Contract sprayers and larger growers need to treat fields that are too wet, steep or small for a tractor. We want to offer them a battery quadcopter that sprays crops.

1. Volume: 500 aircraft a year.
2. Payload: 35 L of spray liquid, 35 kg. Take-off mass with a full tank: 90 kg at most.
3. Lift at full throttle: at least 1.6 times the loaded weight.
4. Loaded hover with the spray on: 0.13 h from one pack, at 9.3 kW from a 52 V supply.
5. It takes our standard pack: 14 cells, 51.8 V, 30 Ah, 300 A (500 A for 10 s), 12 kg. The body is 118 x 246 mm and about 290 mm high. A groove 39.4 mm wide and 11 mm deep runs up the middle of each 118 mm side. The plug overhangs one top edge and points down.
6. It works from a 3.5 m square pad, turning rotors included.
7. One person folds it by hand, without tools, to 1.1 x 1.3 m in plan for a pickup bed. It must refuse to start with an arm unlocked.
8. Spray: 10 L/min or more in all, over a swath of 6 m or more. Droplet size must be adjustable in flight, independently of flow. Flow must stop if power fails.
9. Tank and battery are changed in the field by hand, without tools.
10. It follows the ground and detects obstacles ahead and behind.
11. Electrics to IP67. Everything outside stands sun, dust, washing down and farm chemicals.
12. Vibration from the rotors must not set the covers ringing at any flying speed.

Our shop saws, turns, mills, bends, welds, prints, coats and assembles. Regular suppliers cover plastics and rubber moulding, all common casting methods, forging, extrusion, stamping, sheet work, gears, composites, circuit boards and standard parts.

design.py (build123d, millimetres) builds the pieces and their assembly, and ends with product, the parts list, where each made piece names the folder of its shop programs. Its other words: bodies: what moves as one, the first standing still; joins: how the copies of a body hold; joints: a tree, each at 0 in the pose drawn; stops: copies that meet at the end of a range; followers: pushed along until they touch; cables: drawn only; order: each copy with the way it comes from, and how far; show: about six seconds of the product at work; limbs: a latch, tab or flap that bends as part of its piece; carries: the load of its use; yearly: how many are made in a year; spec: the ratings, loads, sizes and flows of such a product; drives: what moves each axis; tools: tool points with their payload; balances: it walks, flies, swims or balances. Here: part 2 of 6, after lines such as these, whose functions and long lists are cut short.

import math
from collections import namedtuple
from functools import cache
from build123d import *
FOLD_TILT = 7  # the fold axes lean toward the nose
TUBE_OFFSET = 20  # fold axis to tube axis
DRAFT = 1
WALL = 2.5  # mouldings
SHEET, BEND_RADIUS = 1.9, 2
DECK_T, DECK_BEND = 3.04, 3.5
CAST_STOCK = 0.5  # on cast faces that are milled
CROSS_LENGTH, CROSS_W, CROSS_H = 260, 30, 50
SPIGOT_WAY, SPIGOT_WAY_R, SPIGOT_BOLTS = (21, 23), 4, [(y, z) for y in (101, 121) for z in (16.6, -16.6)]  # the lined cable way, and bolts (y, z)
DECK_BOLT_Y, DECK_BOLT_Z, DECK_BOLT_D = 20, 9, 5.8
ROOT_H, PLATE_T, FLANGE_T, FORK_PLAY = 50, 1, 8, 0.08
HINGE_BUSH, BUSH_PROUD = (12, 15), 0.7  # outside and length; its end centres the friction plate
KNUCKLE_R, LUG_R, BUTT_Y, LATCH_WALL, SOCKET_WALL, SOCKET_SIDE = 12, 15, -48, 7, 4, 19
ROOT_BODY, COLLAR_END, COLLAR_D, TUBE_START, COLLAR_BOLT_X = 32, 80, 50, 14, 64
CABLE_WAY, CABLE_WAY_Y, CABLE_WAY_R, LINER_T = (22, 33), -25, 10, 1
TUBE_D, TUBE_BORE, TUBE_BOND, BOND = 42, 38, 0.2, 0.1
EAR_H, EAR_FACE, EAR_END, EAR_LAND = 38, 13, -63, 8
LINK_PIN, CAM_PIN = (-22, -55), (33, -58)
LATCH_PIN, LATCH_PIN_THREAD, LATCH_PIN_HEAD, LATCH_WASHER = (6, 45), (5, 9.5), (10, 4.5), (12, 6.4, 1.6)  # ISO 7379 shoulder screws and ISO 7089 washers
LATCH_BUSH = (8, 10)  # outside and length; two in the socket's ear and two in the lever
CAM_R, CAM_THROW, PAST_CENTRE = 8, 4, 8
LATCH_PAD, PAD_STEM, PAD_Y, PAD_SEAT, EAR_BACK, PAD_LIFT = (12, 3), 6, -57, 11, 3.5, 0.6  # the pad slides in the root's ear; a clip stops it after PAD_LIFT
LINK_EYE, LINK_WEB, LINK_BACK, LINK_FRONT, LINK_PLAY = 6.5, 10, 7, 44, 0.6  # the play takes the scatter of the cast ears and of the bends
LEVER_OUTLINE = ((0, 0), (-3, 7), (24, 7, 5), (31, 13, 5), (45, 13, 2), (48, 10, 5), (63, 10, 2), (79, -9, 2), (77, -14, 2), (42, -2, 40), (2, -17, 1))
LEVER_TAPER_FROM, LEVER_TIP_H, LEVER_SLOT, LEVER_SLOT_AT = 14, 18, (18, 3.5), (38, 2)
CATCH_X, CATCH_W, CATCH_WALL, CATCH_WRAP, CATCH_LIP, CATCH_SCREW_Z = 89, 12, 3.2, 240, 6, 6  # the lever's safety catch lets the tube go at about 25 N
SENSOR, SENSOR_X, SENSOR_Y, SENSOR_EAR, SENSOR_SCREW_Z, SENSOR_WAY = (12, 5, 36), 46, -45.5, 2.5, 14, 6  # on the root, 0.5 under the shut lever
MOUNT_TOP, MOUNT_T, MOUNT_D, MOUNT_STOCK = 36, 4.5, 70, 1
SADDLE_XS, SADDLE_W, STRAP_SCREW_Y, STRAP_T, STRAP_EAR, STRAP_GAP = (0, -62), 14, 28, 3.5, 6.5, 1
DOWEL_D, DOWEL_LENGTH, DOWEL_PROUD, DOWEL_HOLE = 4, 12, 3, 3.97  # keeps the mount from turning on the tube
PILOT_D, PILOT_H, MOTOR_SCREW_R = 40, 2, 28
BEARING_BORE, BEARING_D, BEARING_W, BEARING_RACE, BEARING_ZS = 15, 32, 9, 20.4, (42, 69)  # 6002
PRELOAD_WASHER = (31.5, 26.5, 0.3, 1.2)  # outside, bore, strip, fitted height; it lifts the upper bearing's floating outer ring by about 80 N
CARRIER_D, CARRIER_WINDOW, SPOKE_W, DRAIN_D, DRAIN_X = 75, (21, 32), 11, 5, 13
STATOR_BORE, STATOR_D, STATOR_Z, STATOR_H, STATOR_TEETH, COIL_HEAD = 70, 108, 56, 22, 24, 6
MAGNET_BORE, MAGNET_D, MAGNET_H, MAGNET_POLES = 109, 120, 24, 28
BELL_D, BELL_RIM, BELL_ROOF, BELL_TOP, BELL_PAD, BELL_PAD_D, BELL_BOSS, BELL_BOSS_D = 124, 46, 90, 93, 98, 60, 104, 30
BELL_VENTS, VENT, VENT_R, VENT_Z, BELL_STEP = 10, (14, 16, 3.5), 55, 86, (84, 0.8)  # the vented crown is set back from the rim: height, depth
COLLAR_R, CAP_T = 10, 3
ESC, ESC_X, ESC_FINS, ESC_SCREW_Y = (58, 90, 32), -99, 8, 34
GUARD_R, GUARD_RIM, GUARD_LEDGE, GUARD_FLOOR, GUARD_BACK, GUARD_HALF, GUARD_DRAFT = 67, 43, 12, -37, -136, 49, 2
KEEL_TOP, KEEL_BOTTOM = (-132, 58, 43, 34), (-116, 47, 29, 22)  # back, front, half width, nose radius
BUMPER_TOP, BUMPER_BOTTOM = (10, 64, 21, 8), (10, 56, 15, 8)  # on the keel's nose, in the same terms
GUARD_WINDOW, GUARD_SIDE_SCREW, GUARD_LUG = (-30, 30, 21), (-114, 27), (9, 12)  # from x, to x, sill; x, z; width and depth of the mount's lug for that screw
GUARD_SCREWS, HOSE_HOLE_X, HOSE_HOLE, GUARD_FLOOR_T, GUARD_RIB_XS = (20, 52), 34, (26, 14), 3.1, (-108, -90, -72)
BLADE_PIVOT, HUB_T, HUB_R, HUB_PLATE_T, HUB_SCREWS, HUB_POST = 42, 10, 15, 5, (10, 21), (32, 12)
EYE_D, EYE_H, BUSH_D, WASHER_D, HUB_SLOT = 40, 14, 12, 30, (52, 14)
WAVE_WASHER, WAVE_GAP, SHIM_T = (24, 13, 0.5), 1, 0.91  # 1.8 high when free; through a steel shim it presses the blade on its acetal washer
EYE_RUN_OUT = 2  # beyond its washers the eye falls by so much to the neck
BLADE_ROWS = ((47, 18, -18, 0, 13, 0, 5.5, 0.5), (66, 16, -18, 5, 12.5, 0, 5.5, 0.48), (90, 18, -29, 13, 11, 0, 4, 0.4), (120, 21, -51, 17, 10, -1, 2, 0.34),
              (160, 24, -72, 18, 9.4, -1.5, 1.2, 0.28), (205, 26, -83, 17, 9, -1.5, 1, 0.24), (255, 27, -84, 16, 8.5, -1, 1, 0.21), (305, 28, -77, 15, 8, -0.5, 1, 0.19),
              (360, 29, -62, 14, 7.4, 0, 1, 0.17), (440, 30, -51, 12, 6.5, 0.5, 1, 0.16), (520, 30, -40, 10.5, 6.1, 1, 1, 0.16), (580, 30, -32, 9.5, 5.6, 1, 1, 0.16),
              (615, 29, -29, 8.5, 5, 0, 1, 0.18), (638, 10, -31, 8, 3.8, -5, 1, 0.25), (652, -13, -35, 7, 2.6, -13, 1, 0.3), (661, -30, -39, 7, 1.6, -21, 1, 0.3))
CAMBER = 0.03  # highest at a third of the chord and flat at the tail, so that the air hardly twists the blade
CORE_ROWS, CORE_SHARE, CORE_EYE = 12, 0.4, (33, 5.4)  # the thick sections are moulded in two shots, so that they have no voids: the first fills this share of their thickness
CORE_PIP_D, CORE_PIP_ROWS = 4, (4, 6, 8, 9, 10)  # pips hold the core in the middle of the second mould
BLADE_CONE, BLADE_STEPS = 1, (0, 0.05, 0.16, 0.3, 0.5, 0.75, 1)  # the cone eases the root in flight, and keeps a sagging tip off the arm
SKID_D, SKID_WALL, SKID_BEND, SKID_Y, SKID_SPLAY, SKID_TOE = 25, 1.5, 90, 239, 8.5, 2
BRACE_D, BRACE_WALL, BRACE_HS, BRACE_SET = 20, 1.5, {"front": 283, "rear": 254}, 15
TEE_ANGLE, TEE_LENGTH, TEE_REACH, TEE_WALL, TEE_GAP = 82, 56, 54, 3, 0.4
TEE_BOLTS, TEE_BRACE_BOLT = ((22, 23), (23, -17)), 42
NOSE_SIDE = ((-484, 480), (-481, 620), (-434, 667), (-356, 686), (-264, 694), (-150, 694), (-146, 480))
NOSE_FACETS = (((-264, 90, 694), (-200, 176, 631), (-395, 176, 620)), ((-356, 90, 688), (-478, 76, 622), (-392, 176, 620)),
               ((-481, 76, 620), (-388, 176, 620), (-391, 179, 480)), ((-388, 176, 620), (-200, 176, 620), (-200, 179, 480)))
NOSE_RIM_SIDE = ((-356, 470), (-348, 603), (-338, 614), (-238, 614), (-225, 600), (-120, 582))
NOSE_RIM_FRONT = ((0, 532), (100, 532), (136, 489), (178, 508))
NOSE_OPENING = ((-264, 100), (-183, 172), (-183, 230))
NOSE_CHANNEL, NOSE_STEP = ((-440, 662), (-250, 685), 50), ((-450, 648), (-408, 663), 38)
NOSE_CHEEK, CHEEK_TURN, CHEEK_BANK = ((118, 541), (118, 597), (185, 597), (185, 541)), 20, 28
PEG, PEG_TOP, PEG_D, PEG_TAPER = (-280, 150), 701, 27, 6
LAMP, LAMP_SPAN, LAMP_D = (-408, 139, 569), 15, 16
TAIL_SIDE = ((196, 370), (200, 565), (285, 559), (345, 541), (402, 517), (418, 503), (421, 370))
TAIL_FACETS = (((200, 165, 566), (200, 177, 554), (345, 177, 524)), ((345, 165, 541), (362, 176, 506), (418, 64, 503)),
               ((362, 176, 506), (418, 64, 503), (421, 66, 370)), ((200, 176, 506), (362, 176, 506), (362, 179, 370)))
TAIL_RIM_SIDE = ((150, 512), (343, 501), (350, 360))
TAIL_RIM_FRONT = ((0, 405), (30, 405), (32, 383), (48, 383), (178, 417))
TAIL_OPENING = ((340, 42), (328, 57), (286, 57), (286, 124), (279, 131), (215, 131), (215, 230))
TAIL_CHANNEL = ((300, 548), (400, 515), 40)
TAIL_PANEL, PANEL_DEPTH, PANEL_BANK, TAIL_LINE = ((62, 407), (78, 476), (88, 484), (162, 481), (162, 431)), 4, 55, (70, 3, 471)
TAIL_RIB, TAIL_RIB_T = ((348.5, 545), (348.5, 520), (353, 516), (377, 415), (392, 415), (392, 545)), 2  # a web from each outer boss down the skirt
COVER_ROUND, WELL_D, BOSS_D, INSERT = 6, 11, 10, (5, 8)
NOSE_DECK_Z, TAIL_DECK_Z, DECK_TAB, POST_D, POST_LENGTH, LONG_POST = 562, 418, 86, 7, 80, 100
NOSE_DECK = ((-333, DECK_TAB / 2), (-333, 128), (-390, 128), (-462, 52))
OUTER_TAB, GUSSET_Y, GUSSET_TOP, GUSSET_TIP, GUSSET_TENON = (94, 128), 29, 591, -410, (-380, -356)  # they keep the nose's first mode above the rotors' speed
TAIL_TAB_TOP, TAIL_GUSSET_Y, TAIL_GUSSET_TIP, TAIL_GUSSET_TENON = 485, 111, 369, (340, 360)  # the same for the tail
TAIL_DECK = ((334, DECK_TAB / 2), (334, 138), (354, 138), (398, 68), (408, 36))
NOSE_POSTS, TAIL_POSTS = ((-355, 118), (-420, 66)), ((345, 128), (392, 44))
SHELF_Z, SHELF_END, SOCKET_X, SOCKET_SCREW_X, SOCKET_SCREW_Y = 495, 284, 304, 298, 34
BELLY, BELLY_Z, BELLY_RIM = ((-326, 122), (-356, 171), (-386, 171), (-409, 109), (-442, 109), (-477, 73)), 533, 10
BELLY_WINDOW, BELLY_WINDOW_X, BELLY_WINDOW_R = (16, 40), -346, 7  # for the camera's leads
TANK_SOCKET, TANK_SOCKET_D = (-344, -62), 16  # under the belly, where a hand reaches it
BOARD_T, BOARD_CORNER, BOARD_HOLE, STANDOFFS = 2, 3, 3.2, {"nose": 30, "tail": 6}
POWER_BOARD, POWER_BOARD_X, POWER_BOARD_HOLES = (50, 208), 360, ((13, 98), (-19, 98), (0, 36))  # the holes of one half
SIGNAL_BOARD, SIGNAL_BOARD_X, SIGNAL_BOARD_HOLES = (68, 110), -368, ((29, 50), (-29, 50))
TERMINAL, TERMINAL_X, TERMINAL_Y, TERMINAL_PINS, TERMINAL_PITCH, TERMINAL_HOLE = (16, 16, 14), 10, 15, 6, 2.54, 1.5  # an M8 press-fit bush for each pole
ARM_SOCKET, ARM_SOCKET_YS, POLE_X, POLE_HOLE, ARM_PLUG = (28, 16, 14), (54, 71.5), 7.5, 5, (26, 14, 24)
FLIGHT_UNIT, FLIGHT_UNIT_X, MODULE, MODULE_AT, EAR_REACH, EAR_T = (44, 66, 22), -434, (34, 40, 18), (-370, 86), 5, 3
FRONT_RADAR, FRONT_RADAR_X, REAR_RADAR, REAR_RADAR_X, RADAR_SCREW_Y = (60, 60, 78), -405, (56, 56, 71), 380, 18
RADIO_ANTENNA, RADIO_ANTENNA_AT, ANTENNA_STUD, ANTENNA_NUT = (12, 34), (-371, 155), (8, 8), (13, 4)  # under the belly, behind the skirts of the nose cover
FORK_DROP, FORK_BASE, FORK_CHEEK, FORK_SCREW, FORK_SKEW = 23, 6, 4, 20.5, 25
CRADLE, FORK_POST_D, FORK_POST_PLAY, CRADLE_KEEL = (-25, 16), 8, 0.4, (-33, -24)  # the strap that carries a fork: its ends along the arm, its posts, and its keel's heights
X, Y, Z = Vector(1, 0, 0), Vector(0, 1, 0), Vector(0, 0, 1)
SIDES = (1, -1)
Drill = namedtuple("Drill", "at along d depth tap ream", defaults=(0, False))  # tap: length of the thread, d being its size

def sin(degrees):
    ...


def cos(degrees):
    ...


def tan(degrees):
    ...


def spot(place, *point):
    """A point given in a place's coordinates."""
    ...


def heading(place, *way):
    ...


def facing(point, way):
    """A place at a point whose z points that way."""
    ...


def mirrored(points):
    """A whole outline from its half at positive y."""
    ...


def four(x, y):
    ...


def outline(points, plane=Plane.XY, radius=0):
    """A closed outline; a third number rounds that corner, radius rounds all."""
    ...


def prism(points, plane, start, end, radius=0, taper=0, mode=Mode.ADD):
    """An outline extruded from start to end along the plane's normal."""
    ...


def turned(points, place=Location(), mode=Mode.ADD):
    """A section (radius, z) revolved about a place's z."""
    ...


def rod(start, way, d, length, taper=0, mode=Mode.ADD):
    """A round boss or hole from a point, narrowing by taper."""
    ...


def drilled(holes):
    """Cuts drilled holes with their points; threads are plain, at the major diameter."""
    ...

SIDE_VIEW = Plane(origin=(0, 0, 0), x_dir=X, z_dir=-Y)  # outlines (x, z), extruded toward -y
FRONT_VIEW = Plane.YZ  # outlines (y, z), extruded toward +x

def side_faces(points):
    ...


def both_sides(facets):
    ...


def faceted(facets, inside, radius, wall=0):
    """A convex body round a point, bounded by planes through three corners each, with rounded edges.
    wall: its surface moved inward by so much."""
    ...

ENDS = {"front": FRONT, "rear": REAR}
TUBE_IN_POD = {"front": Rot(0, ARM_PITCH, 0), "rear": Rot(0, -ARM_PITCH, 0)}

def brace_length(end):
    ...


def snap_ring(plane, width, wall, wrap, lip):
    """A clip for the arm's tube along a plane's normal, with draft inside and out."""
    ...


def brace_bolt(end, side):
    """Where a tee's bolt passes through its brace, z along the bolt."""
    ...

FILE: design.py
def brace_place(end):
    """z along the brace, x along its bolts."""
    bolt = brace_bolt(end, 1)
    return Plane(origin=(bolt.position.X, 0, bolt.position.Z), x_dir=heading(bolt, 0, 0, 1) * math.copysign(1, heading(bolt, 0, 0, 1).X), z_dir=Y).location


def brace_holes(end):
    return [Drill((-BRACE_D / 2, 0, side * brace_bolt(end, 1).position.Y), X, 4.3, BRACE_D + 1) for side in SIDES]


def brace(end):
    with BuildPart() as tube:
        with BuildSketch():
            Circle(BRACE_D / 2)
            Circle(BRACE_D / 2 - BRACE_WALL, mode=Mode.SUBTRACT)
        extrude(amount=brace_length(end) / 2, both=True)
        drilled(brace_holes(end))
    return tube.part


def make_brace_front():
    return brace("front")


def make_brace_rear():
    return brace("rear")


TEE_BRANCH = Rot(0, TEE_ANGLE, 0)
TEE_FLANGE, TEE_PAD, TEE_LEG_PAD = TEE_GAP / 2 + 3.5, BRACE_D / 2 + TEE_WALL + 1, SKID_D / 2 + TEE_WALL + 0.5


TEE_BORE = BRACE_D + 0.8


def tee_bores():
    with BuildPart(mode=Mode.PRIVATE) as bores:
        rod((0, 0, -TEE_LENGTH), Z, SKID_D, 2 * TEE_LENGTH)
        rod((0, 0, 0), heading(TEE_BRANCH, 0, 0, 1), TEE_BORE, TEE_LENGTH + 5)
    return bores.part


def make_tee_half_a():
    leg, arm, half = SKID_D / 2, TEE_BORE / 2, TEE_LENGTH / 2
    bolt = spot(TEE_BRANCH, 0, 0, TEE_BRACE_BOLT)
    with BuildPart() as tee:
        turned([(0, -half - 1), (leg + TEE_WALL, -half), (leg + TEE_WALL, half), (0, half + 1)])
        turned([(0, 0), (arm + TEE_WALL, 0), (arm + TEE_WALL, TEE_REACH), (0, TEE_REACH + 1)], TEE_BRANCH)
        prism([(0, -half + 1), (leg + 10, -half + 1, 8), (TEE_REACH - 2, -4), (TEE_REACH - 14, 16), (leg + 15, half + 1, 5), (leg + 3, half + 1, 2), (leg, half - 2), (0, half - 2)],
              SIDE_VIEW, 0, -TEE_FLANGE, taper=3)
        rod(bolt, Y, 11, TEE_PAD, 3)
        rod((0, 0, 0), Y, 11, TEE_LEG_PAD, 3)
        split(bisect_by=Plane.XZ.offset(-TEE_GAP / 2), keep=Keep.BOTTOM)
        add(tee_bores(), mode=Mode.SUBTRACT)
        for x, z in (*TEE_BOLTS, (bolt.X, bolt.Z), (0, 0)):
            rod((x, 0, z), Y, 4.5, TEE_LEG_PAD, mode=Mode.SUBTRACT)
    return tee.part


def make_tee_half_b():
    with BuildPart() as tee:
        add(make_tee_half_a())
        mirror(about=Plane.XZ, mode=Mode.REPLACE)
    return tee.part


# ======== Arms
COLLAR_PAD = TUBE_BORE / 2 + 8.2  # the collar's screws end in the tube's wall, and leave its bore to the cables
CAM_FACE = CAM_PIN[0] - CAM_THROW * cos(PAST_CENTRE) - CAM_R


def arm_root_holes():
    holes = [Drill((0, 0, ROOT_H / 2), -Z, HINGE_BUSH[0], ROOT_H + 2, ream=True), Drill((EAR_BACK, PAD_Y, 0), X, PAD_STEM, PAD_SEAT - EAR_BACK + 2, ream=True),
             Drill((SENSOR_X, SENSOR_Y, 0), Y, SENSOR_WAY, 7)]
    holes += [Drill((COLLAR_BOLT_X, -TUBE_OFFSET, way * COLLAR_PAD), -Z * way, 5, 11, 9) for way in SIDES]
    return holes + [Drill((SENSOR_X, SENSOR_Y, way * SENSOR_SCREW_Z), Y, 3, 8, 6.5) for way in SIDES]


def make_arm_root(machined=True):
    flank, inner, bore = -TUBE_OFFSET - COLLAR_D / 2, -TUBE_OFFSET + COLLAR_D / 2, TUBE_D / 2 + TUBE_BOND
    axis, half = facing((0, -TUBE_OFFSET, 0), X), ROOT_H / 2 + (0 if machined else CAST_STOCK)
    with BuildPart() as root:
        with BuildSketch():
            add(outline([(0, 0), (0, BUTT_Y), (EAR_FACE, BUTT_Y), (EAR_FACE, flank), (ROOT_BODY - 8, flank), (ROOT_BODY, flank + 6), (ROOT_BODY, inner - 4),
                         (KNUCKLE_R * sin(20), KNUCKLE_R * cos(20))]))
            Circle(KNUCKLE_R)
        extrude(amount=half, both=True)
        prism([(1, BUTT_Y), (EAR_BACK, BUTT_Y - 3, 2), (EAR_BACK, EAR_END, 1), (PAD_SEAT, EAR_END, 1), (PAD_SEAT, BUTT_Y - 1.8, 2), (EAR_FACE - 0.5, BUTT_Y)], Plane.XY, -EAR_H / 2, EAR_H / 2)
        block((SENSOR[0] + 2, 11, SENSOR[2]), -SENSOR[2] / 2, 1, (SENSOR_X, SENSOR_Y + 5.5))
        turned([(0, TUBE_START), (COLLAR_D / 2 - 0.5, TUBE_START), (COLLAR_D / 2 - 0.5, COLLAR_END - 24), (COLLAR_D / 2, COLLAR_END - 22), (COLLAR_D / 2, COLLAR_END, 1), (0, COLLAR_END)], axis)
        rod((COLLAR_BOLT_X, -TUBE_OFFSET, -COLLAR_PAD), Z, 13, 2 * COLLAR_PAD)
        for way in SIDES:  # pockets between diagonal ribs
            prism([(3, -43), (3, -17), (11, -30)], Plane.XY, way * half, way * 19, radius=1.5, mode=Mode.SUBTRACT)
            prism([(13, -42), (24, -42), (28, -38), (28, -35), (18, -35)], Plane.XY, way * half, way * 20, radius=1.5, mode=Mode.SUBTRACT)
            prism([(14, 4), (29, -1), (29, -5), (17, -5)], Plane.XY, way * half, way * 20, radius=1.5, mode=Mode.SUBTRACT)
        turned([(0, TUBE_START), (bore, TUBE_START), (bore, COLLAR_END - 1), (bore + 1, COLLAR_END), (0, COLLAR_END)], axis, Mode.SUBTRACT)
        with BuildSketch(Plane.YZ):
            with Locations((CABLE_WAY_Y, 0)):
                RectangleRounded(*CABLE_WAY, CABLE_WAY_R)
        extrude(amount=TUBE_START, mode=Mode.SUBTRACT)
        if machined:
            drilled(arm_root_holes())
    return root.part


def ring(outside, bore, height, way=1):
    with BuildPart() as washer:
        with BuildSketch():
            Circle(outside / 2)
            Circle(bore / 2, mode=Mode.SUBTRACT)
        extrude(amount=way * height)
    return washer.part


FRICTION_PLATE = (2 * KNUCKLE_R, HINGE_BUSH[0] - 0.05, PLATE_T)


def make_friction_plate():
    return ring(*FRICTION_PLATE)


LINK_SPAN = Vector(CAM_PIN) - Vector(LINK_PIN)
LINK_HALF = EAR_H / 2 + LINK_PLAY


def latch_link_holes():
    return [Drill((x, y, LINK_HALF + SHEET), -Z, LATCH_PIN[0], 2 * (LINK_HALF + SHEET) + 2, ream=True) for x, y in ((0, 0), (LINK_SPAN.X, LINK_SPAN.Y))]


def link_cheek():
    """A cheek's outline, from the start of its bend."""
    y, far = -LINK_WEB + BEND_RADIUS, LINK_SPAN.X + LINK_EYE
    return [(-LINK_BACK, y), (far, y, 3), (far, LINK_SPAN.Y + LINK_EYE, 6), (-LINK_BACK, LINK_EYE, 6)]


def link_window():
    return [(2, -12), (LINK_FRONT - 9, -12), (LINK_FRONT - 9, 12), (2, 12)]


def make_latch_link():
    """A channel that straddles the socket's ear and the root's, and carries the cam."""
    y, r = -LINK_WEB + BEND_RADIUS, BEND_RADIUS
    with BuildPart() as link:
        prism([(y, LINK_HALF + SHEET), (y - r - SHEET, LINK_HALF + SHEET, r + SHEET - 1e-6), (y - r - SHEET, -LINK_HALF - SHEET, r + SHEET - 1e-6), (y, -LINK_HALF - SHEET),
               (y, -LINK_HALF), (y - r, -LINK_HALF, r - 1e-6), (y - r, LINK_HALF, r - 1e-6), (y, LINK_HALF)], FRONT_VIEW, -LINK_BACK, LINK_FRONT)
        for way in SIDES:
            prism(link_cheek(), Plane.XY, way * LINK_HALF, way * (LINK_HALF + SHEET))
        prism(link_window(), SIDE_VIEW, LINK_WEB - 1, LINK_WEB + SHEET + 1, radius=3, mode=Mode.SUBTRACT)
        drilled(latch_link_holes())
    return link.part


def latch_lever_holes():
    catch = [Drill((CATCH_X - CAM_PIN[0], CATCH_SEAT - CAM_PIN[1], way * CATCH_SCREW_Z), -Y, 3, 8, 6.5) for way in SIDES]
    return [Drill((0, 0, EAR_H / 2), -Z, LATCH_BUSH[0], EAR_H + 2, ream=True), *catch]


LEVER_TIP, CATCH_SEAT = max(p[0] for p in LEVER_OUTLINE), CAM_PIN[1] + LEVER_OUTLINE[5][1]
LEVER_SLOPE = (EAR_H - LEVER_TIP_H) / 2 / (LEVER_TIP - LEVER_TAPER_FROM)


def lever_plan():
    with BuildSketch() as plan:
        add(outline(LEVER_OUTLINE))
        with Locations((-CAM_THROW * cos(PAST_CENTRE), -CAM_THROW * sin(PAST_CENTRE))):
            Circle(CAM_R)
        for way in SIDES:
            fillet(plan.vertices().sort_by_distance((0, way * CAM_R, 0))[0], 5)
    return plan.sketch


def make_latch_lever():
    """An eccentric that bears on the root's sprung steel pad, so drawing the root against its socket, and comes to rest past centre, on the collar."""
    with BuildPart() as lever:
        extrude(lever_plan(), EAR_H / 2, both=True)
        for way in SIDES:
            prism([(LEVER_TAPER_FROM, way * EAR_H / 2), (LEVER_TIP, way * LEVER_TIP_H / 2), (LEVER_TIP, way * EAR_H / 2)], SIDE_VIEW, -20, 20, mode=Mode.SUBTRACT)
        with BuildSketch(SIDE_VIEW.offset(-LEVER_SLOT_AT[1])):
            with Locations((LEVER_SLOT_AT[0], 0)):
                SlotOverall(*LEVER_SLOT)
        extrude(amount=20, mode=Mode.SUBTRACT)
        drilled(latch_lever_holes())
    return lever.part


CATCH_BACK = -TUBE_OFFSET - CATCH_SEAT  # from the tube's axis


def lever_catch_holes():
    seat = Pos(0, -CATCH_BACK, 0) * Rot(0, 0, DRAFT / 2)
    return [Drill(spot(seat, 0, -0.5, way * CATCH_SCREW_Z), Y, 3.4, CATCH_WALL + 2) for way in SIDES]


def make_lever_catch(machined=True):
    """The second lock: it snaps over the tube as the lever shuts. Drawn about the tube's axis, x along it."""
    lean, half = -CATCH_W / 2, CATCH_SCREW_Z + 4
    with BuildPart() as catch:
        snap_ring(Plane(origin=(lean, 0, 0), x_dir=Y, z_dir=X), CATCH_W, CATCH_WALL, CATCH_WRAP, CATCH_LIP)
        prism(mirrored([(-CATCH_BACK, half + CATCH_WALL), (-TUBE_D / 2 + 2, half + CATCH_WALL)]), FRONT_VIEW, lean, -lean, taper=DRAFT / 2)
        prism(mirrored([(CATCH_WALL - CATCH_BACK, half), (-TUBE_D / 2 + 5, half)]), FRONT_VIEW, lean, -lean, taper=-DRAFT / 2, mode=Mode.SUBTRACT)
        if machined:
            drilled(lever_catch_holes())
    return catch.part


# ======== Motor pods
MOUNT_UNDER = MOUNT_TOP - MOUNT_T
MOTOR_SCREWS = four(MOTOR_SCREW_R * cos(45), MOTOR_SCREW_R * sin(45))
GUARD_POST_Z = GUARD_LEDGE + WALL
STRAP_END = STRAP_SCREW_Y + 5


def motor_mount_holes(end):
    tube = TUBE_IN_POD[end]
    holes = [Drill((x, y, MOUNT_TOP), -Z, 5.5, MOUNT_T + 1) for x, y in MOTOR_SCREWS]
    holes += [Drill((ESC_X, side * ESC_SCREW_Y, MOUNT_TOP), -Z, 4.5, MOUNT_T + 1) for side in SIDES]
    holes += [Drill((x, y, GUARD_POST_Z), Z, 4, 13, 10) for x, y in four(*GUARD_SCREWS)]
    holes += [Drill(spot(place, 0, 0, -WALL), heading(place, 0, 0, -1), 4, GUARD_LUG[1] + 3, GUARD_LUG[1] + 1.5) for place in guard_side_screws()]
    holes += [Drill(spot(tube, SADDLE_XS[1], 0, TUBE_D / 2 - 0.5), heading(tube, 0, 0, 1), DOWEL_HOLE, 23, ream=True)]
    return holes + [Drill(spot(tube, x, side * STRAP_SCREW_Y, STRAP_GAP / 2), heading(tube, 0, 0, 1), 4, 13, 10) for x in SADDLE_XS for side in SIDES]


def mount_vents():
    """Cooling air rises through them into the carrier's windows, and water drains from those and from the pilot's recess."""
    with BuildSketch(mode=Mode.PRIVATE) as vents:
        add(carrier_windows())
        Rectangle(SADDLE_W + 1, MOUNT_D, mode=Mode.SUBTRACT)
        with Locations([(side * DRAIN_X, 0) for side in SIDES]):
            Circle(DRAIN_D / 2)
    return vents.sketch

def motor_mount(end, machined):
    """A shelf for motor and controller on two saddles; the saddles take up the arm's slope, so that the rotor stands upright."""
    tube, top = TUBE_IN_POD[end], MOUNT_TOP + (0 if machined else MOUNT_STOCK)
    with BuildPart() as mount:
        with BuildSketch(Plane.XY.offset(MOUNT_UNDER)):
            Circle(MOUNT_D / 2)
            with Locations([(side * GUARD_SCREWS[0], 0) for side in SIDES]):
                SlotCenterToCenter(2 * GUARD_SCREWS[1], 11, rotation=90)
            add(outline(mirrored([(0, 24), (SADDLE_XS[1] + 22, 24), (SADDLE_XS[1] + 12, STRAP_END + 1), (ESC_X + 10, 41), (ESC_X - 22, 41)])))
            with Locations((ESC_X - 4, 0)):
                RectangleRounded(ESC[0], 34, 8, mode=Mode.SUBTRACT)
            add(mount_vents(), mode=Mode.SUBTRACT)
        extrude(amount=top - MOUNT_UNDER)
        for x, y in four(*GUARD_SCREWS):
            rod((x, y, GUARD_POST_Z), Z, 9, MOUNT_UNDER - GUARD_POST_Z)
        for place in guard_side_screws():
            (x, y, z), side = spot(place, 0, 0, -WALL), math.copysign(1, place.position.Y)
            (low, face_low), (high, face_high) = ((h, y + side * (h - z) * tan(GUARD_DRAFT)) for h in (z - GUARD_LUG[0] / 2, top))
            prism([(face_low, low), (face_high, high), (y - side * GUARD_LUG[1], high), (y - side * GUARD_LUG[1], low)], FRONT_VIEW, x - GUARD_LUG[0] / 2, x + GUARD_LUG[0] / 2)
        for x in SADDLE_XS:
            with BuildPart(mode=Mode.PRIVATE) as saddle:
                prism(mirrored([(x - SADDLE_W / 2, STRAP_END), (x + SADDLE_W / 2, STRAP_END)]), Plane.XY, -20, MOUNT_UNDER + 1, radius=3)
                split(bisect_by=Plane(tube).offset(STRAP_GAP / 2))
            add(saddle.part)
        rod(spot(tube, SADDLE_XS[1] - 20, 0, 0), heading(tube, 1, 0, 0), TUBE_D, 40 - SADDLE_XS[1], mode=Mode.SUBTRACT)
        if machined:
            rod((0, 0, MOUNT_TOP), -Z, PILOT_D, PILOT_H + 0.3, mode=Mode.SUBTRACT)
            drilled(motor_mount_holes(end))
    return mount.part


def make_motor_mount_front(machined=True):
    return motor_mount("front", machined)


def make_motor_mount_rear(machined=True):
    return motor_mount("rear", machined)


def make_mount_strap():
    r, under = TUBE_D / 2, -STRAP_GAP / 2 - STRAP_EAR
    with BuildPart() as strap:
        turned([(0, -SADDLE_W / 2), (r + STRAP_T, -SADDLE_W / 2 + 1.3), (r + STRAP_T, SADDLE_W / 2 - 1.3), (0, SADDLE_W / 2)], facing((0, 0, 0), X))
        split(bisect_by=Plane.XY.offset(-STRAP_GAP / 2), keep=Keep.BOTTOM)
        prism(mirrored([(-SADDLE_W / 2, STRAP_END), (SADDLE_W / 2, STRAP_END)]), Plane.XY, -STRAP_GAP / 2, under, radius=4, taper=3)
        rod((-SADDLE_W, 0, 0), X, TUBE_D, 2 * SADDLE_W, mode=Mode.SUBTRACT)
        for side in SIDES:
            rod((0, side * STRAP_SCREW_Y, -STRAP_GAP / 2), -Z, 4.4, STRAP_EAR, -3, Mode.SUBTRACT)
    return strap.part


FORK_SCREWS = four(FORK_SCREW * cos(FORK_SKEW), FORK_SCREW * sin(FORK_SKEW))  # in the fork
FORK_POSTS = [(side * FORK_SCREW, 0) for side in SIDES] + four(FORK_SCREW * cos(2 * FORK_SKEW), FORK_SCREW * sin(2 * FORK_SKEW))  # in the pod, for a fork that is skewed either way


def nozzle_strap_holes():
    tube = TUBE_IN_POD["rear"]
    ears = [Drill(spot(tube, SADDLE_XS[0], side * STRAP_SCREW_Y, -STRAP_GAP / 2), heading(tube, 0, 0, -1), 4.5, STRAP_EAR + 1) for side in SIDES]
    return ears + [Drill((x, y, GUARD_FLOOR), Z, 4, 10.5, 8) for x, y in FORK_POSTS]


def make_nozzle_strap(machined=True):
    """The outer strap of a rear pod: a long cradle whose posts reach through the guard's floor, so that the spray fork is screwed to metal."""
    tube, foot, r = TUBE_IN_POD["rear"], GUARD_FLOOR, TUBE_D / 2 + STRAP_T
    start, along, joint = spot(tube, -TUBE_D, 0, 0), heading(tube, 1, 0, 0), Plane(tube).offset(-STRAP_GAP / 2)
    with BuildPart() as strap:
        rod(start, along, 2 * r, 2 * TUBE_D)
        prism(mirrored([(x, r + 1) for x in CRADLE]), Plane.XY, foot, r, mode=Mode.INTERSECT)
        with BuildPart(mode=Mode.PRIVATE) as ears:
            block((SADDLE_W, 2 * STRAP_END, r), -r / 2, 4, (SADDLE_XS[0], 0))
            split(bisect_by=joint.offset(-STRAP_EAR))
        add(ears.part)
        for x, y in FORK_POSTS:
            rod((x, y, foot), Z, FORK_POST_D, (-STRAP_EAR if x < CRADLE[1] else CRADLE_KEEL[1]) - foot)  # the outermost stays under the hose
        low, high = CRADLE_KEEL
        prism([(-FORK_SCREW, low), (FORK_SCREW, low), (FORK_SCREW, high), (CRADLE[1], high), (CRADLE[1], -STRAP_EAR), (-FORK_SCREW, -STRAP_EAR)], SIDE_VIEW, 1 - FORK_POST_D / 2, FORK_POST_D / 2 - 1)
        for side in SIDES:  # webs from the keel to the outer posts
            block((STRAP_T, 2 * FORK_POSTS[2][1], -STRAP_EAR - low), low, 0, (side * FORK_POSTS[2][0], 0))
        split(bisect_by=joint, keep=Keep.BOTTOM)
        rod(start, along, TUBE_D, 2 * TUBE_D, mode=Mode.SUBTRACT)
        if machined:
            drilled(nozzle_strap_holes())
    return strap.part


CARRIER_TOP = BEARING_ZS[1] + BEARING_W
# Sections (radius, z) of the turned pieces: the outside from the lower end up, and the bore from the lower end up
CARRIER_OUTSIDE = ((PILOT_D / 2 - 0.52, MOUNT_TOP - PILOT_H), (PILOT_D / 2 - 0.02, MOUNT_TOP - PILOT_H + 0.5), (PILOT_D / 2 - 0.02, MOUNT_TOP), (STATOR_BORE / 2, MOUNT_TOP),
                   (CARRIER_D / 2, MOUNT_TOP + 12), (CARRIER_D / 2, STATOR_Z), (STATOR_BORE / 2 - 0.03, STATOR_Z), (STATOR_BORE / 2 - 0.03, CARRIER_TOP - 1), (STATOR_BORE / 2 - 1.03, CARRIER_TOP))
BEARING_SEAT, FLOATING_SEAT = BEARING_D / 2 - 0.01, BEARING_D / 2 + 0.01  # N7 below, where the thrust is taken, and G7 above; both bearings have C3 clearance
SPRING_SEAT = BEARING_ZS[1] - PRELOAD_WASHER[3]
CARRIER_BORE = ((BEARING_SEAT + 0.5, MOUNT_TOP - PILOT_H), (BEARING_SEAT, MOUNT_TOP - PILOT_H + 0.5), (BEARING_SEAT, BEARING_ZS[0] + BEARING_W), (BEARING_D / 2 - 2, BEARING_ZS[0] + BEARING_W),
                (BEARING_D / 2 - 2, SPRING_SEAT), (FLOATING_SEAT, SPRING_SEAT), (FLOATING_SEAT, CARRIER_TOP - 0.5), (FLOATING_SEAT + 0.5, CARRIER_TOP))
BELL_OUTSIDE = ((BELL_D / 2 - 0.5, BELL_RIM), (BELL_D / 2, BELL_RIM + 0.5), (BELL_D / 2, BELL_STEP[0]), (BELL_D / 2 - BELL_STEP[1], BELL_STEP[0]),
                (BELL_D / 2 - BELL_STEP[1], BELL_ROOF - 1), (BELL_D / 2 - 4, BELL_TOP), (BELL_PAD_D / 2 + 5, BELL_TOP), (BELL_PAD_D / 2, BELL_PAD),
                (BELL_BOSS_D / 2 - 0.02, BELL_PAD), (BELL_BOSS_D / 2 - 0.02, BELL_BOSS - 0.5), (BELL_BOSS_D / 2 - 0.52, BELL_BOSS))
MAGNET_TOP = STATOR_Z + (STATOR_H + MAGNET_H) / 2
BELL_BORE = ((MAGNET_D / 2 + 0.5, BELL_RIM), (MAGNET_D / 2, BELL_RIM + 0.5), (MAGNET_D / 2, MAGNET_TOP), (MAGNET_D / 2 - 1, MAGNET_TOP), (MAGNET_D / 2 - 1, BELL_ROOF - 2),
             (MAGNET_D / 2 - 3, BELL_ROOF), (BEARING_BORE / 2 + 0.5, BELL_ROOF), (BEARING_BORE / 2, BELL_ROOF + 0.5), (BEARING_BORE / 2, BELL_BOSS))
SHAFT_ENDS = (BEARING_ZS[0] + 0.3, BELL_BOSS - 0.5)
SHAFT_OUTSIDE = ((BEARING_BORE / 2 - 0.495, SHAFT_ENDS[0]), (BEARING_BORE / 2 + 0.005, SHAFT_ENDS[0] + 0.5), (BEARING_BORE / 2 + 0.005, CARRIER_TOP), (COLLAR_R, CARRIER_TOP), (COLLAR_R, BELL_ROOF),
                 (BEARING_BORE / 2 + 0.015, BELL_ROOF), (BEARING_BORE / 2 + 0.015, SHAFT_ENDS[1] - 0.5), (BEARING_BORE / 2 - 0.485, SHAFT_ENDS[1]))


def carrier_holes():
    return [Drill((x, y, MOUNT_TOP), Z, 5, 13, 10) for x, y in MOTOR_SCREWS]


def carrier_windows():
    with BuildSketch() as windows:
        Circle(CARRIER_WINDOW[1])
        Circle(CARRIER_WINDOW[0], mode=Mode.SUBTRACT)
        for angle in (45, -45):
            Rectangle(STATOR_D, SPOKE_W, rotation=angle, mode=Mode.SUBTRACT)
        fillet(windows.vertices(), 5)
    return windows.sketch


def make_stator_carrier():
    with BuildPart() as carrier:
        turned([*CARRIER_OUTSIDE, *reversed(CARRIER_BORE)])
        extrude(carrier_windows(), CARRIER_TOP, mode=Mode.SUBTRACT)
        drilled(carrier_holes())
    return carrier.part


def bell_holes():
    return [Drill((x, y, BELL_PAD), -Z, 5, BELL_PAD - BELL_ROOF + 4, BELL_PAD - BELL_ROOF + 2) for x, y in four(*HUB_SCREWS)]


def make_motor_bell():
    with BuildPart() as bell:
        turned([*BELL_OUTSIDE, *reversed(BELL_BORE)])
        with BuildSketch(Plane.XY.offset(VENT_Z)):
            with PolarLocations(VENT_R + VENT[0] / 2, BELL_VENTS):
                RectangleRounded(*VENT)
        extrude(amount=BELL_TOP - VENT_Z, mode=Mode.SUBTRACT)
        drilled(bell_holes())
    return bell.part


def shaft_holes():
    return [Drill((0, 0, z), Z * way, 6, 17, 13) for z, way in zip(SHAFT_ENDS, SIDES)]


def make_motor_shaft():
    with BuildPart() as shaft:
        turned([(0, SHAFT_ENDS[0]), *SHAFT_OUTSIDE, (0, SHAFT_ENDS[1])])
        drilled(shaft_holes())
    return shaft.part


SPACER = (19, 15.2, BEARING_ZS[1] - BEARING_ZS[0] - BEARING_W)  # outside, bore, length
SHAFT_CAP = (2 * COLLAR_R, 6.4, CAP_T)
BLADE_BUSH = (BUSH_D - 0.15, 8.2, PLATE_T + EYE_H + SHIM_T + WAVE_GAP)
BLADE_WASHER, BLADE_SHIM = ((WASHER_D, BUSH_D + 0.2, thickness) for thickness in (PLATE_T, SHIM_T))


def make_bearing_spacer():
    return ring(*SPACER)


def make_shaft_cap():
    return ring(*SHAFT_CAP)


def make_blade_bush():
    return ring(*BLADE_BUSH)


def make_blade_washer():
    return ring(*BLADE_WASHER)


def make_blade_shim():
    return ring(*BLADE_SHIM)


def keel_section(row, z, wall):
    back, front, half, nose = row
    return outline([(back + wall, -half + wall, 8 - wall), (front - wall, -half + wall, nose - wall), (front - wall, half - wall, nose - wall), (back + wall, half - wall, 8 - wall)], Plane.XY.offset(z))


def guard_body(wall):
    """The guard's outside, or that moved in by wall: a band round motor and controller on a tapering keel."""
    with BuildPart(mode=Mode.PRIVATE) as body:
        with BuildSketch(Plane.XY.offset(GUARD_RIM)) as plan:
            Circle(GUARD_R - wall)
            add(outline([(GUARD_BACK + wall, -GUARD_HALF + wall, 8 - wall), (0, -GUARD_HALF + wall), (0, GUARD_HALF - wall), (GUARD_BACK + wall, GUARD_HALF - wall, 8 - wall)]))
            fillet(plan.vertices().filter_by(lambda v: -60 < v.X < -30), 12 + wall)
        extrude(amount=GUARD_RIM - GUARD_LEDGE - wall, dir=-Z, taper=GUARD_DRAFT)
        for top, bottom in ((KEEL_TOP, KEEL_BOTTOM), (BUMPER_TOP, BUMPER_BOTTOM)):
            loft([keel_section(top, GUARD_LEDGE + wall, wall), keel_section(bottom, GUARD_FLOOR + wall * GUARD_FLOOR_T / WALL, wall)], ruled=True)
    return body.part


GUARD_NOTCH = ((-TUBE_D / 2 - 4, GUARD_RIM + 1), (-TUBE_D / 2 - 1, -32.5, 21), (TUBE_D / 2 + 1, -32.5, 21), (TUBE_D / 2 + 4, GUARD_RIM + 1))
WINDOW_SIDE = ((GUARD_WINDOW[0] - 3, GUARD_RIM + 1), (*GUARD_WINDOW[::2], 4), (*GUARD_WINDOW[1:], 4), (GUARD_WINDOW[1] + 3, GUARD_RIM + 1))


def guard_side_screws():
    """On the band's drafted faces, z outward."""
    x, z = GUARD_SIDE_SCREW
    return [facing((x, side * (GUARD_HALF - (GUARD_RIM - z) * tan(GUARD_DRAFT)), z), (0, side * cos(GUARD_DRAFT), -sin(GUARD_DRAFT))) for side in SIDES]


def pod_guard_holes():
    return [Drill(place.position, heading(place, 0, 0, -1), 4.5, WALL + 1) for place in guard_side_screws()]


def make_pod_guard(machined=True):
    with BuildPart() as guard:
        add(guard_body(0))
        for x in GUARD_RIB_XS:
            for side in SIDES:
                loft([outline([(x - t, side * KEEL_BOTTOM[2]), (x + t, side * KEEL_BOTTOM[2]), (x + t, side * y), (x - t, side * y)], Plane.XY.offset(z))
                      for z, t, y in ((GUARD_LEDGE, 1.3, GUARD_HALF - 2), (GUARD_FLOOR + 12, 0.8, KEEL_BOTTOM[2] + 7))])
        add(guard_body(WALL), mode=Mode.SUBTRACT)
        prism(GUARD_NOTCH, FRONT_VIEW, GUARD_BACK - 1, KEEL_BOTTOM[0] + 6, mode=Mode.SUBTRACT)
        prism(WINDOW_SIDE, SIDE_VIEW, -GUARD_R - 1, GUARD_R + 1, mode=Mode.SUBTRACT)
        with BuildSketch(Plane.XY.offset(GUARD_FLOOR)):
            with Locations(FORK_POSTS):
                Circle(FORK_POST_D / 2 + FORK_POST_PLAY)
            with Locations((HOSE_HOLE_X, 0)):  # for the nozzle's hose and lead
                SlotOverall(*HOSE_HOLE, rotation=90)
            with Locations([(x, 0) for x in range(-98, -40, 14)]):  # cooling air comes in here
                SlotOverall(32, 5, rotation=90)
        extrude(amount=GUARD_FLOOR_T, mode=Mode.SUBTRACT)
        for x, y in four(*GUARD_SCREWS):
            rod((x, y, GUARD_LEDGE), Z, 4.5, WALL, mode=Mode.SUBTRACT)
        if machined:
            drilled(pod_guard_holes())
    return guard.part


# ======== Propellers
HUB_TOP = BELL_PAD + HUB_T
BLADE_Z = HUB_TOP + PLATE_T + EYE_H / 2
PLATE_Z = HUB_TOP + BLADE_BUSH[2]
POST_OUT = HUB_SCREWS[1] + HUB_POST[1] / 2


def hub_plan():
    """Two eyes on a cross that covers the posts."""
    half = [(HUB_POST[0] / 2, POST_OUT, 4), (HUB_POST[0] / 2, HUB_R + 2, 5), (BLADE_PIVOT + HUB_R, HUB_R - 1, HUB_R - 2)]
    return outline([*half, *((x, -y, r) for x, y, r in reversed(half)), *((-x, -y, r) for x, y, r in half), *((-x, y, r) for x, y, r in reversed(half))])


def blade_hub_holes():
    screws = [Drill((x, y, PLATE_Z), -Z, 5.3, PLATE_Z - BELL_PAD + 1) for x, y in four(*HUB_SCREWS)]
    return screws + [Drill((side * BLADE_PIVOT, 0, HUB_TOP), -Z, 8, HUB_T + 5, HUB_T + 3) for side in SIDES]


def make_blade_hub():
    with BuildPart() as hub:
        extrude(Pos(0, 0, BELL_PAD) * hub_plan(), HUB_T, dir=Z)
        with BuildSketch(Plane.XY.offset(HUB_TOP)):
            with Locations([(0, side * HUB_SCREWS[1]) for side in SIDES]):
                RectangleRounded(*HUB_POST, 4)
        extrude(amount=PLATE_Z - HUB_TOP)
        rod((0, 0, BELL_PAD), Z, BELL_BOSS_D, PLATE_Z - BELL_PAD, mode=Mode.SUBTRACT)
        drilled(blade_hub_holes())
    return hub.part


def hub_plate_holes():
    return [Drill((x, y, HUB_PLATE_T), -Z, d, HUB_PLATE_T + 1) for x, y, d in [(*p, 5.3) for p in four(*HUB_SCREWS)] + [(side * BLADE_PIVOT, 0, 8.2) for side in SIDES]]


def make_hub_plate():
    with BuildPart() as plate:
        extrude(hub_plan(), HUB_PLATE_T, dir=Z)
        with BuildSketch():
            SlotOverall(*HUB_SLOT)
        extrude(amount=HUB_PLATE_T, mode=Mode.SUBTRACT)
        drilled(hub_plate_holes())
    return plate.part


def blade_line(row, way, t, face):
    """A point of a blade's section: t runs from the leading edge, 0, to the trailing edge, 1; face is 1 above, -1 below, 0 the camber line."""
    radius, lead, trail, pitch, thick, droop, edge, crest = row
    y = lead + (trail - lead) * t
    swell = (t / crest * ((1 - t) / (1 - crest)) ** (1 / crest - 1)) ** 0.6
    z = (radius - BLADE_ROWS[0][0]) * tan(BLADE_CONE) + droop + y * tan(pitch) + 27 / 4 * CAMBER * (lead - trail) * t * (1 - t) ** 2 * min(pitch / 6, 1)
    return Vector(radius - BLADE_PIVOT, way * y, z + face * (edge + (thick - edge) * swell) / 2)


def blade_section(row, way, share=1, start=0, end=1):
    """The section, or a share of its thickness over a part of its chord."""
    upper, lower = ([blade_line(row, way, start + t * (end - start), face * share) for t in BLADE_STEPS] for face in SIDES)
    return Wire([Edge.make_spline(upper, parameters=list(BLADE_STEPS)), Edge.make_line(upper[-1], lower[-1]),
                 Edge.make_spline(lower[::-1], parameters=[1 - t for t in reversed(BLADE_STEPS)]), Edge.make_line(lower[0], upper[0])])


def blade_eye(d, high):
    """Drafted from its middle, with a land for the gate."""
    r = d / 2
    turned([(0, -high / 2), (r - 0.4, -high / 2), (r, 0), (r - 0.4, high / 2), (0, high / 2)])
    split(bisect_by=Plane.YZ.offset(0.3 - r))


@cache
def whole_blade(way):
    """Solid from eye to tip; the eye holds 5.1 kN at top speed."""
    r = EYE_D / 2
    with BuildPart(mode=Mode.PRIVATE) as part:
        blade_eye(EYE_D, EYE_H)
        for face in SIDES:
            top = face * EYE_H / 2
            prism([(WASHER_D / 2, top), (r, top - face * EYE_RUN_OUT), (r, top)], SIDE_VIEW, -r, r, mode=Mode.SUBTRACT)
        add(Solid.make_loft([blade_section(row, way) for row in BLADE_ROWS]))
        rod((0, 0, -EYE_H / 2), Z, BUSH_D, EYE_H, mode=Mode.SUBTRACT)
    return part.part


@cache
def core_blank(way):
    """The first shot, with its pips too long."""
    with BuildPart(mode=Mode.PRIVATE) as core:
        blade_eye(*CORE_EYE)
        add(Solid.make_loft([blade_section(row, way, CORE_SHARE, row[-1] / 4, min(0.88, 2.3 * row[-1])) for row in BLADE_ROWS[:CORE_ROWS]], ruled=True))
        for row in (BLADE_ROWS[n] for n in CORE_PIP_ROWS):
            rod(blade_line(row, way, row[-1], 0) - Z * EYE_H / 2, Z, CORE_PIP_D, EYE_H)
    return core.part


def blade_shot(way, mode):
    """What the blade has in common with the core's blank, or what is left without it."""
    with BuildPart() as shot:
        add(whole_blade(way))
        add(core_blank(way), mode=mode)
    return shot.part


def make_blade_core_anticlockwise():
    return blade_shot(1, Mode.INTERSECT)


def make_blade_core_clockwise():
    return blade_shot(-1, Mode.INTERSECT)


def make_blade_anticlockwise():
    return blade_shot(1, Mode.SUBTRACT)


def make_blade_clockwise():
    return blade_shot(-1, Mode.SUBTRACT)


# ======== Covers and decks
def channel(row, wall):
    """The cutter of a shallow channel along a cover's top."""
    (x0, z0), (x1, z1), half = row
    floor = ((x0, z0 + 60), (x0, z0), (x1, z1), (x1 + 40, z1 + 60), (x0, z0 + 60))
    banks = both_sides([((x0, half, z0), (x1, half, z1), (x1, half + 30, z1 + 30))])
    return faceted(side_faces(floor) + banks, ((x0 + x1) / 2, 0, max(z0, z1) + 20), 5, -wall)


def recess(floor, points, bank, wall):
    """The cutter of a recess in an end face: its outline (y, z) lies on a floor whose normal points out, and its banks lean by bank from that normal."""
    out, origin = floor.z_dir, floor.origin
    corners = [Vector(origin.X - (out.Y * (y - origin.Y) + out.Z * (z - origin.Z)) / out.X, y, z) for y, z in points]
    middle = sum(corners, Vector()) / len(corners)
    facets = [corners[:3], [p + out * 60 for p in corners[:3]]]
    for a, b in zip(corners, corners[1:] + corners[:1]):
        away = (b - a).cross(out).normalized()
        facets.append((a, b, a + out + away * math.copysign(tan(bank), away.dot(a - middle))))
    return faceted(facets, middle + out * 20, 2, -wall)


def lamp_place(side):
    """On the floor of a cheek's recess, z outward."""
    return Plane(origin=(LAMP[0], side * LAMP[1], LAMP[2]), x_dir=Z, z_dir=(-cos(CHEEK_TURN), side * sin(CHEEK_TURN), 0)).location


def tail_panel_floor():
    a, b, c = (Vector(p) for p in TAIL_FACETS[2])
    return Plane(origin=a, z_dir=(b - a).cross(c - a)).offset(-PANEL_DEPTH)


def nose_hull(wall):
    return faceted(side_faces([*NOSE_SIDE, NOSE_SIDE[0]]) + both_sides(NOSE_FACETS), (-350, 0, 600), COVER_ROUND, wall)


def tail_hull(wall):
    return faceted(side_faces([*TAIL_SIDE, TAIL_SIDE[0]]) + both_sides(TAIL_FACETS), (300, 0, 450), COVER_ROUND, wall)


@cache
def nose_body(wall):
    """The nose cover's outside, or that moved in by wall."""
    with BuildPart(mode=Mode.PRIVATE) as body:
        add(nose_hull(wall))
        for row in (NOSE_CHANNEL, NOSE_STEP):
            add(channel(row, wall), mode=Mode.SUBTRACT)
        for side in SIDES:
            top, r = PEG_TOP - wall, PEG_D / 2 - wall
            turned([(0, 625), (r + (top - 625) * tan(PEG_TAPER), 625), (r, top, 3.5 - wall), (0, top)], Pos(PEG[0], side * PEG[1], 0))
        cheek = recess(Plane(lamp_place(1)), NOSE_CHEEK, CHEEK_BANK, wall)
        add([cheek, cheek.mirror(Plane.XZ)], mode=Mode.SUBTRACT)
    return body.part


@cache
def tail_body(wall):
    with BuildPart(mode=Mode.PRIVATE) as body:
        add(tail_hull(wall))
        panel = recess(tail_panel_floor(), TAIL_PANEL, PANEL_BANK, wall)
        add([channel(TAIL_CHANNEL, wall), panel, panel.mirror(Plane.XZ)], mode=Mode.SUBTRACT)
    return body.part


def under_rim(side_line, front_line, reach=600):
    """All that lies below a cover's rim; beyond its ends the rim runs on level."""
    side = [(-reach, side_line[0][1]), *side_line, (reach, side_line[-1][1])]
    front = [*front_line[1:], (reach, front_line[-1][1])]
    with BuildPart(mode=Mode.PRIVATE) as under:
        prism([*side, (reach, 0), (-reach, 0)], SIDE_VIEW, -reach, reach)
        prism([*((-y, z) for y, z in reversed(front)), *front, (reach, 0), (-reach, 0)], FRONT_VIEW, -reach, reach)
    return under.part


def nose_cover_holes():
    return [Drill(spot(lamp_place(side), x, 0, 0), heading(lamp_place(side), 0, 0, -1), d, WALL + 1)
            for side in SIDES for x, d in ((-LAMP_SPAN, LAMP_D + 0.5), (0, 3.4), (LAMP_SPAN, LAMP_D + 0.5))]


def post_length(x, y):
    return LONG_POST if (x, abs(y)) == TAIL_POSTS[0] else POST_LENGTH


def cover_bosses(body, posts, deck_z):
    """They hang from the roof, each with a seat for a brass insert, and stand on the posts."""
    with BuildPart(mode=Mode.PRIVATE) as bosses:
        for x, y in mirrored(posts):
            rod((x, y, deck_z + post_length(x, y)), Z, BOSS_D, 60, -DRAFT / 2)
        add(body(WALL / 2), mode=Mode.INTERSECT)
        with BuildPart(mode=Mode.PRIVATE) as pins:
            for x, y in mirrored(posts):
                turned([(0, 0), (INSERT[0] / 2, 0), (INSERT[0] / 2, INSERT[1]), (INSERT[0] / 2 - 0.5, 60), (0, 60)], Pos(x, y, deck_z + post_length(x, y)))
            add(body(WALL + 0.5), mode=Mode.INTERSECT)
        add(pins.part, mode=Mode.SUBTRACT)
    return bosses.part


def cover_opening(opening, beyond):
    return extrude(outline(mirrored([*opening, (beyond, opening[-1][1])]), Plane.XY.offset(300)), 450, dir=Z, mode=Mode.PRIVATE)


def cover(body, under, opening, posts, deck_z):
    with BuildPart() as shell:
        add(body(0))
        add([body(WALL), under, opening], mode=Mode.SUBTRACT)
        add(cover_bosses(body, posts, deck_z))
    return shell.part


def make_nose_cover(machined=True):
    with BuildPart() as nose:
        add(cover(nose_body, under_rim(NOSE_RIM_SIDE, NOSE_RIM_FRONT), cover_opening(NOSE_OPENING, -100), NOSE_POSTS, NOSE_DECK_Z))
        if machined:
            drilled(nose_cover_holes())
    return nose.part


def tail_ribs():
    """With these and the wings' pads, the cover's first mode lies above the blades' passing at top speed, 77 Hz."""
    (front, top), (back, low), y, knee = TAIL_RIB[0], TAIL_RIB[-2], TAIL_POSTS[0][1], TAIL_DECK_Z + POST_LENGTH - 8
    with BuildPart(mode=Mode.PRIVATE) as ribs:
        plan = [(x, y + way * (TAIL_RIB_T / 2 - (back - x) * tan(DRAFT / 2))) for way in SIDES for x in (front, back)[::way]]
        prism(plan, Plane.XY, low, knee)
        prism(plan, Plane.XY, knee, top, taper=-DRAFT * 0.6)
        mirror(about=Plane.XZ)
        prism(TAIL_RIB, SIDE_VIEW, -2 * y, 2 * y, mode=Mode.INTERSECT)
        add(tail_body(WALL / 2), mode=Mode.INTERSECT)
    return ribs.part


def make_tail_cover():
    wide, high, z = TAIL_LINE
    with BuildPart() as tail:
        add(cover(tail_body, under_rim(TAIL_RIM_SIDE, TAIL_RIM_FRONT), cover_opening(TAIL_OPENING, 150), TAIL_POSTS, TAIL_DECK_Z))
        add(tail_ribs())
        with BuildSketch(FRONT_VIEW.offset(TAIL_SIDE[-2][0])):
            with Locations((0, z)):
                SlotOverall(wide, high)
        extrude(amount=WALL, mode=Mode.SUBTRACT)
    return tail.part


BELLY_POST_TOP = NOSE_DECK_Z - DECK_T


def belly_body(wall):
    """What lies under the belly's upper face, moved down by wall: the floor, and four solid bosses."""
    with BuildPart(mode=Mode.PRIVATE) as body:
        prism(mirrored(BELLY), Plane.XY, BELLY_Z - wall, BELLY_Z + WALL - wall, radius=8)
        for x, y in mirrored(NOSE_POSTS):
            rod((x, y, BELLY_POST_TOP - wall), -Z, WELL_D + 2 * (WALL - wall), BELLY_POST_TOP - BELLY_Z, -2)
    return body.part


def make_belly_cover():
    with BuildPart() as belly:
        add(belly_body(0))
        with BuildSketch(Plane.XY.offset(BELLY_Z + WALL)) as rim:
            add(outline(mirrored(BELLY), radius=8))
        extrude(amount=BELLY_RIM, taper=DRAFT)
        extrude(offset(rim.sketch, -WALL, mode=Mode.PRIVATE), BELLY_RIM, dir=Z, taper=-DRAFT, mode=Mode.SUBTRACT)
        add(belly_body(0))
        for x, y in mirrored(NOSE_POSTS):
            rod((x, y, BELLY_POST_TOP - WALL), -Z, WELL_D, BELLY_POST_TOP - BELLY_Z, -2, Mode.SUBTRACT)
            rod((x, y, BELLY_POST_TOP), -Z, 4.5, WALL, mode=Mode.SUBTRACT)
        with BuildSketch(Plane.XY.offset(BELLY_Z)):
            with Locations((FRONT_RADAR_X, 0)):
                RectangleRounded(FRONT_RADAR[0] + 2, FRONT_RADAR[1] + 2, 7)
            with Locations((BELLY_WINDOW_X, 0)):
                RectangleRounded(*BELLY_WINDOW, BELLY_WINDOW_R)
            with Locations(TANK_SOCKET):
                Circle(TANK_SOCKET_D / 2 + 0.2)
            with Locations(mirrored([RADIO_ANTENNA_AT])):
                Circle(ANTENNA_STUD[0] / 2 + 0.2)
        extrude(amount=WALL, mode=Mode.SUBTRACT)
    return belly.part


def tab_x(end, z, gap=0):
    """x of a cross beam's outer face at a height, or of a plane so far outside it."""
    a, b = (spot(ENDS[end], -CROSS_W / 2 - gap, 0, h) for h in (0, 1))
    return a.X + (z - a.Z) * (b.X - a.X) / (b.Z - a.Z)

def nose_deck_holes():
    board = [(SIGNAL_BOARD_X + x, y, 4.2) for x, y in mirrored(SIGNAL_BOARD_HOLES)]
    units = [(FLIGHT_UNIT_X, side * (FLIGHT_UNIT[1] / 2 + EAR_REACH), 4.2) for side in SIDES]
    units += [(MODULE_AT[0], side * (MODULE_AT[1] + way * (MODULE[1] / 2 + EAR_REACH)), 4.2) for side in SIDES for way in SIDES]
    return board + units + [(x, y, 4.5) for x, y in mirrored([*NOSE_POSTS, (FRONT_RADAR_X, RADAR_SCREW_Y)])] + [(FRONT_RADAR_X, 0, 12)]


def tail_deck_holes():
    board = [(POWER_BOARD_X + x, y, 4.2) for x, y in mirrored(POWER_BOARD_HOLES)]
    return board + [(x, y, 4.5) for x, y in mirrored([*TAIL_POSTS, (REAR_RADAR_X, RADAR_SCREW_Y)])] + [(REAR_RADAR_X + 17, 0, 12)]


NOSE_TAB_TOP = 594


DECK_TABS = [(-DECK_TAB / 2, DECK_TAB / 2), OUTER_TAB, (-OUTER_TAB[1], -OUTER_TAB[0])]  # spans in y; the outer ones lie under the spigot bolts


def deck_bolts(end):
    """(y, z) on the cross beam."""
    return [(side * y, z) for y, z in ((DECK_BOLT_Y, DECK_BOLT_Z), *(p for p in SPIGOT_BOLTS if end == "rear" or p[1] > 0)) for side in SIDES]


def tab_section(end, x, top, height):
    """A tab from the deck's edge at x, bent up against a cross beam."""
    low, lean = top - DECK_T, DECK_T * sin(FOLD_TILT) * (1 if end == "rear" else -1)
    tip = [(tab_x(end, z, gap), z) for z, gap in ((height, 0), (height + lean, DECK_T))]
    return [(x, top), (x, low), (tab_x(end, low), low, DECK_BEND + DECK_T), *tip, (tab_x(end, top, DECK_T), top, DECK_BEND)]


def deck(end, plan, top, sections, holes, slots):
    """A level plate with tabs that are bent up against a cross beam, and slots for its gussets."""
    with BuildPart() as plate:
        prism(mirrored(plan), Plane.XY, top - DECK_T, top)
        for section, span in zip(sections, DECK_TABS):
            prism(section, SIDE_VIEW, *span)
        with BuildSketch(Plane.XY.offset(top)):
            for x, y, d in holes:
                with Locations((x, y)):
                    Circle(d / 2)
        extrude(amount=-DECK_T, mode=Mode.SUBTRACT)
        for slot in slots:
            prism(slot, Plane.XY, top - DECK_T, top, mode=Mode.SUBTRACT)
        for y, z in deck_bolts(end):
            rod(spot(ENDS[end], -CROSS_W / 2, y, z), heading(ENDS[end], -1, 0, 0), DECK_BOLT_D, DECK_T, mode=Mode.SUBTRACT)
    return plate.part


def gusset_slots(tenon, across):
    x0, x1, half = tenon[0] - 0.5, tenon[1] + 0.15, DECK_T / 2 + 0.15
    return [[(x0, y - half), (x1, y - half), (x1, y + half), (x0, y + half)] for y in (across, -across)]


NOSE_SLOTS, TAIL_SLOTS = gusset_slots(GUSSET_TENON, GUSSET_Y), gusset_slots(TAIL_GUSSET_TENON, TAIL_GUSSET_Y)


def make_nose_deck():
    return deck("front", NOSE_DECK, NOSE_DECK_Z, 3 * [tab_section("front", NOSE_DECK[0][0], NOSE_DECK_Z, NOSE_TAB_TOP)], nose_deck_holes(), NOSE_SLOTS)


def gusset_outline(end, top, tip, tenon, height):
    low, clear, (outer, inner) = top - DECK_T + 0.3, DECK_BEND + 1, sorted(tenon, key=abs, reverse=True)
    heel = [(tab_x(end, top, DECK_T) + math.copysign(clear, tip), top), *((tab_x(end, z, DECK_T), z) for z in (top + clear, height))]
    return [(tip, top + 5), (tip, top), (outer, top), (outer, low), (inner, low), (inner, top), *heel]


NOSE_GUSSET = gusset_outline("front", NOSE_DECK_Z, GUSSET_TIP, GUSSET_TENON, GUSSET_TOP)
TAIL_GUSSET = gusset_outline("rear", TAIL_DECK_Z, TAIL_GUSSET_TIP, TAIL_GUSSET_TENON, TAIL_TAB_TOP - 3)


def gusset(points):
    """TIG-welded to a deck and to one of its tabs."""
    with BuildPart() as plate:
        prism(points, SIDE_VIEW, -DECK_T / 2, DECK_T / 2)
    return plate.part


def make_deck_gusset():
    return gusset(NOSE_GUSSET)


def make_tail_gusset():
    return gusset(TAIL_GUSSET)


def make_tail_deck():
    """Its middle tab runs on over the cross beam, as a shelf for the battery socket."""
    outer, r = tab_section("rear", TAIL_DECK[0][0], TAIL_DECK_Z, TAIL_TAB_TOP), DECK_BEND
    shelf = [(tab_x("rear", SHELF_Z - DECK_T), SHELF_Z - DECK_T, r), (SHELF_END, SHELF_Z - DECK_T), (SHELF_END, SHELF_Z), (tab_x("rear", SHELF_Z, DECK_T), SHELF_Z, r + DECK_T)]
    with BuildPart() as plate:
        add(deck("rear", TAIL_DECK, TAIL_DECK_Z, [[*outer[:3], *shelf, outer[-1]], outer, outer], tail_deck_holes(), TAIL_SLOTS))
        for side in SIDES:
            rod((SOCKET_SCREW_X, side * SOCKET_SCREW_Y, SHELF_Z), -Z, 5.5, DECK_T, mode=Mode.SUBTRACT)
    return plate.part


def board(size, holes):
    with BuildPart() as pcb:
        with BuildSketch():
            RectangleRounded(*size, BOARD_CORNER)
            with Locations(mirrored(holes)):
                Circle(BOARD_HOLE / 2, mode=Mode.SUBTRACT)
        extrude(amount=BOARD_T)
    return pcb.part


TERMINALS, ARM_SOCKETS = mirrored([(TERMINAL_X, TERMINAL_Y)]), mirrored([(0, y) for y in ARM_SOCKET_YS])
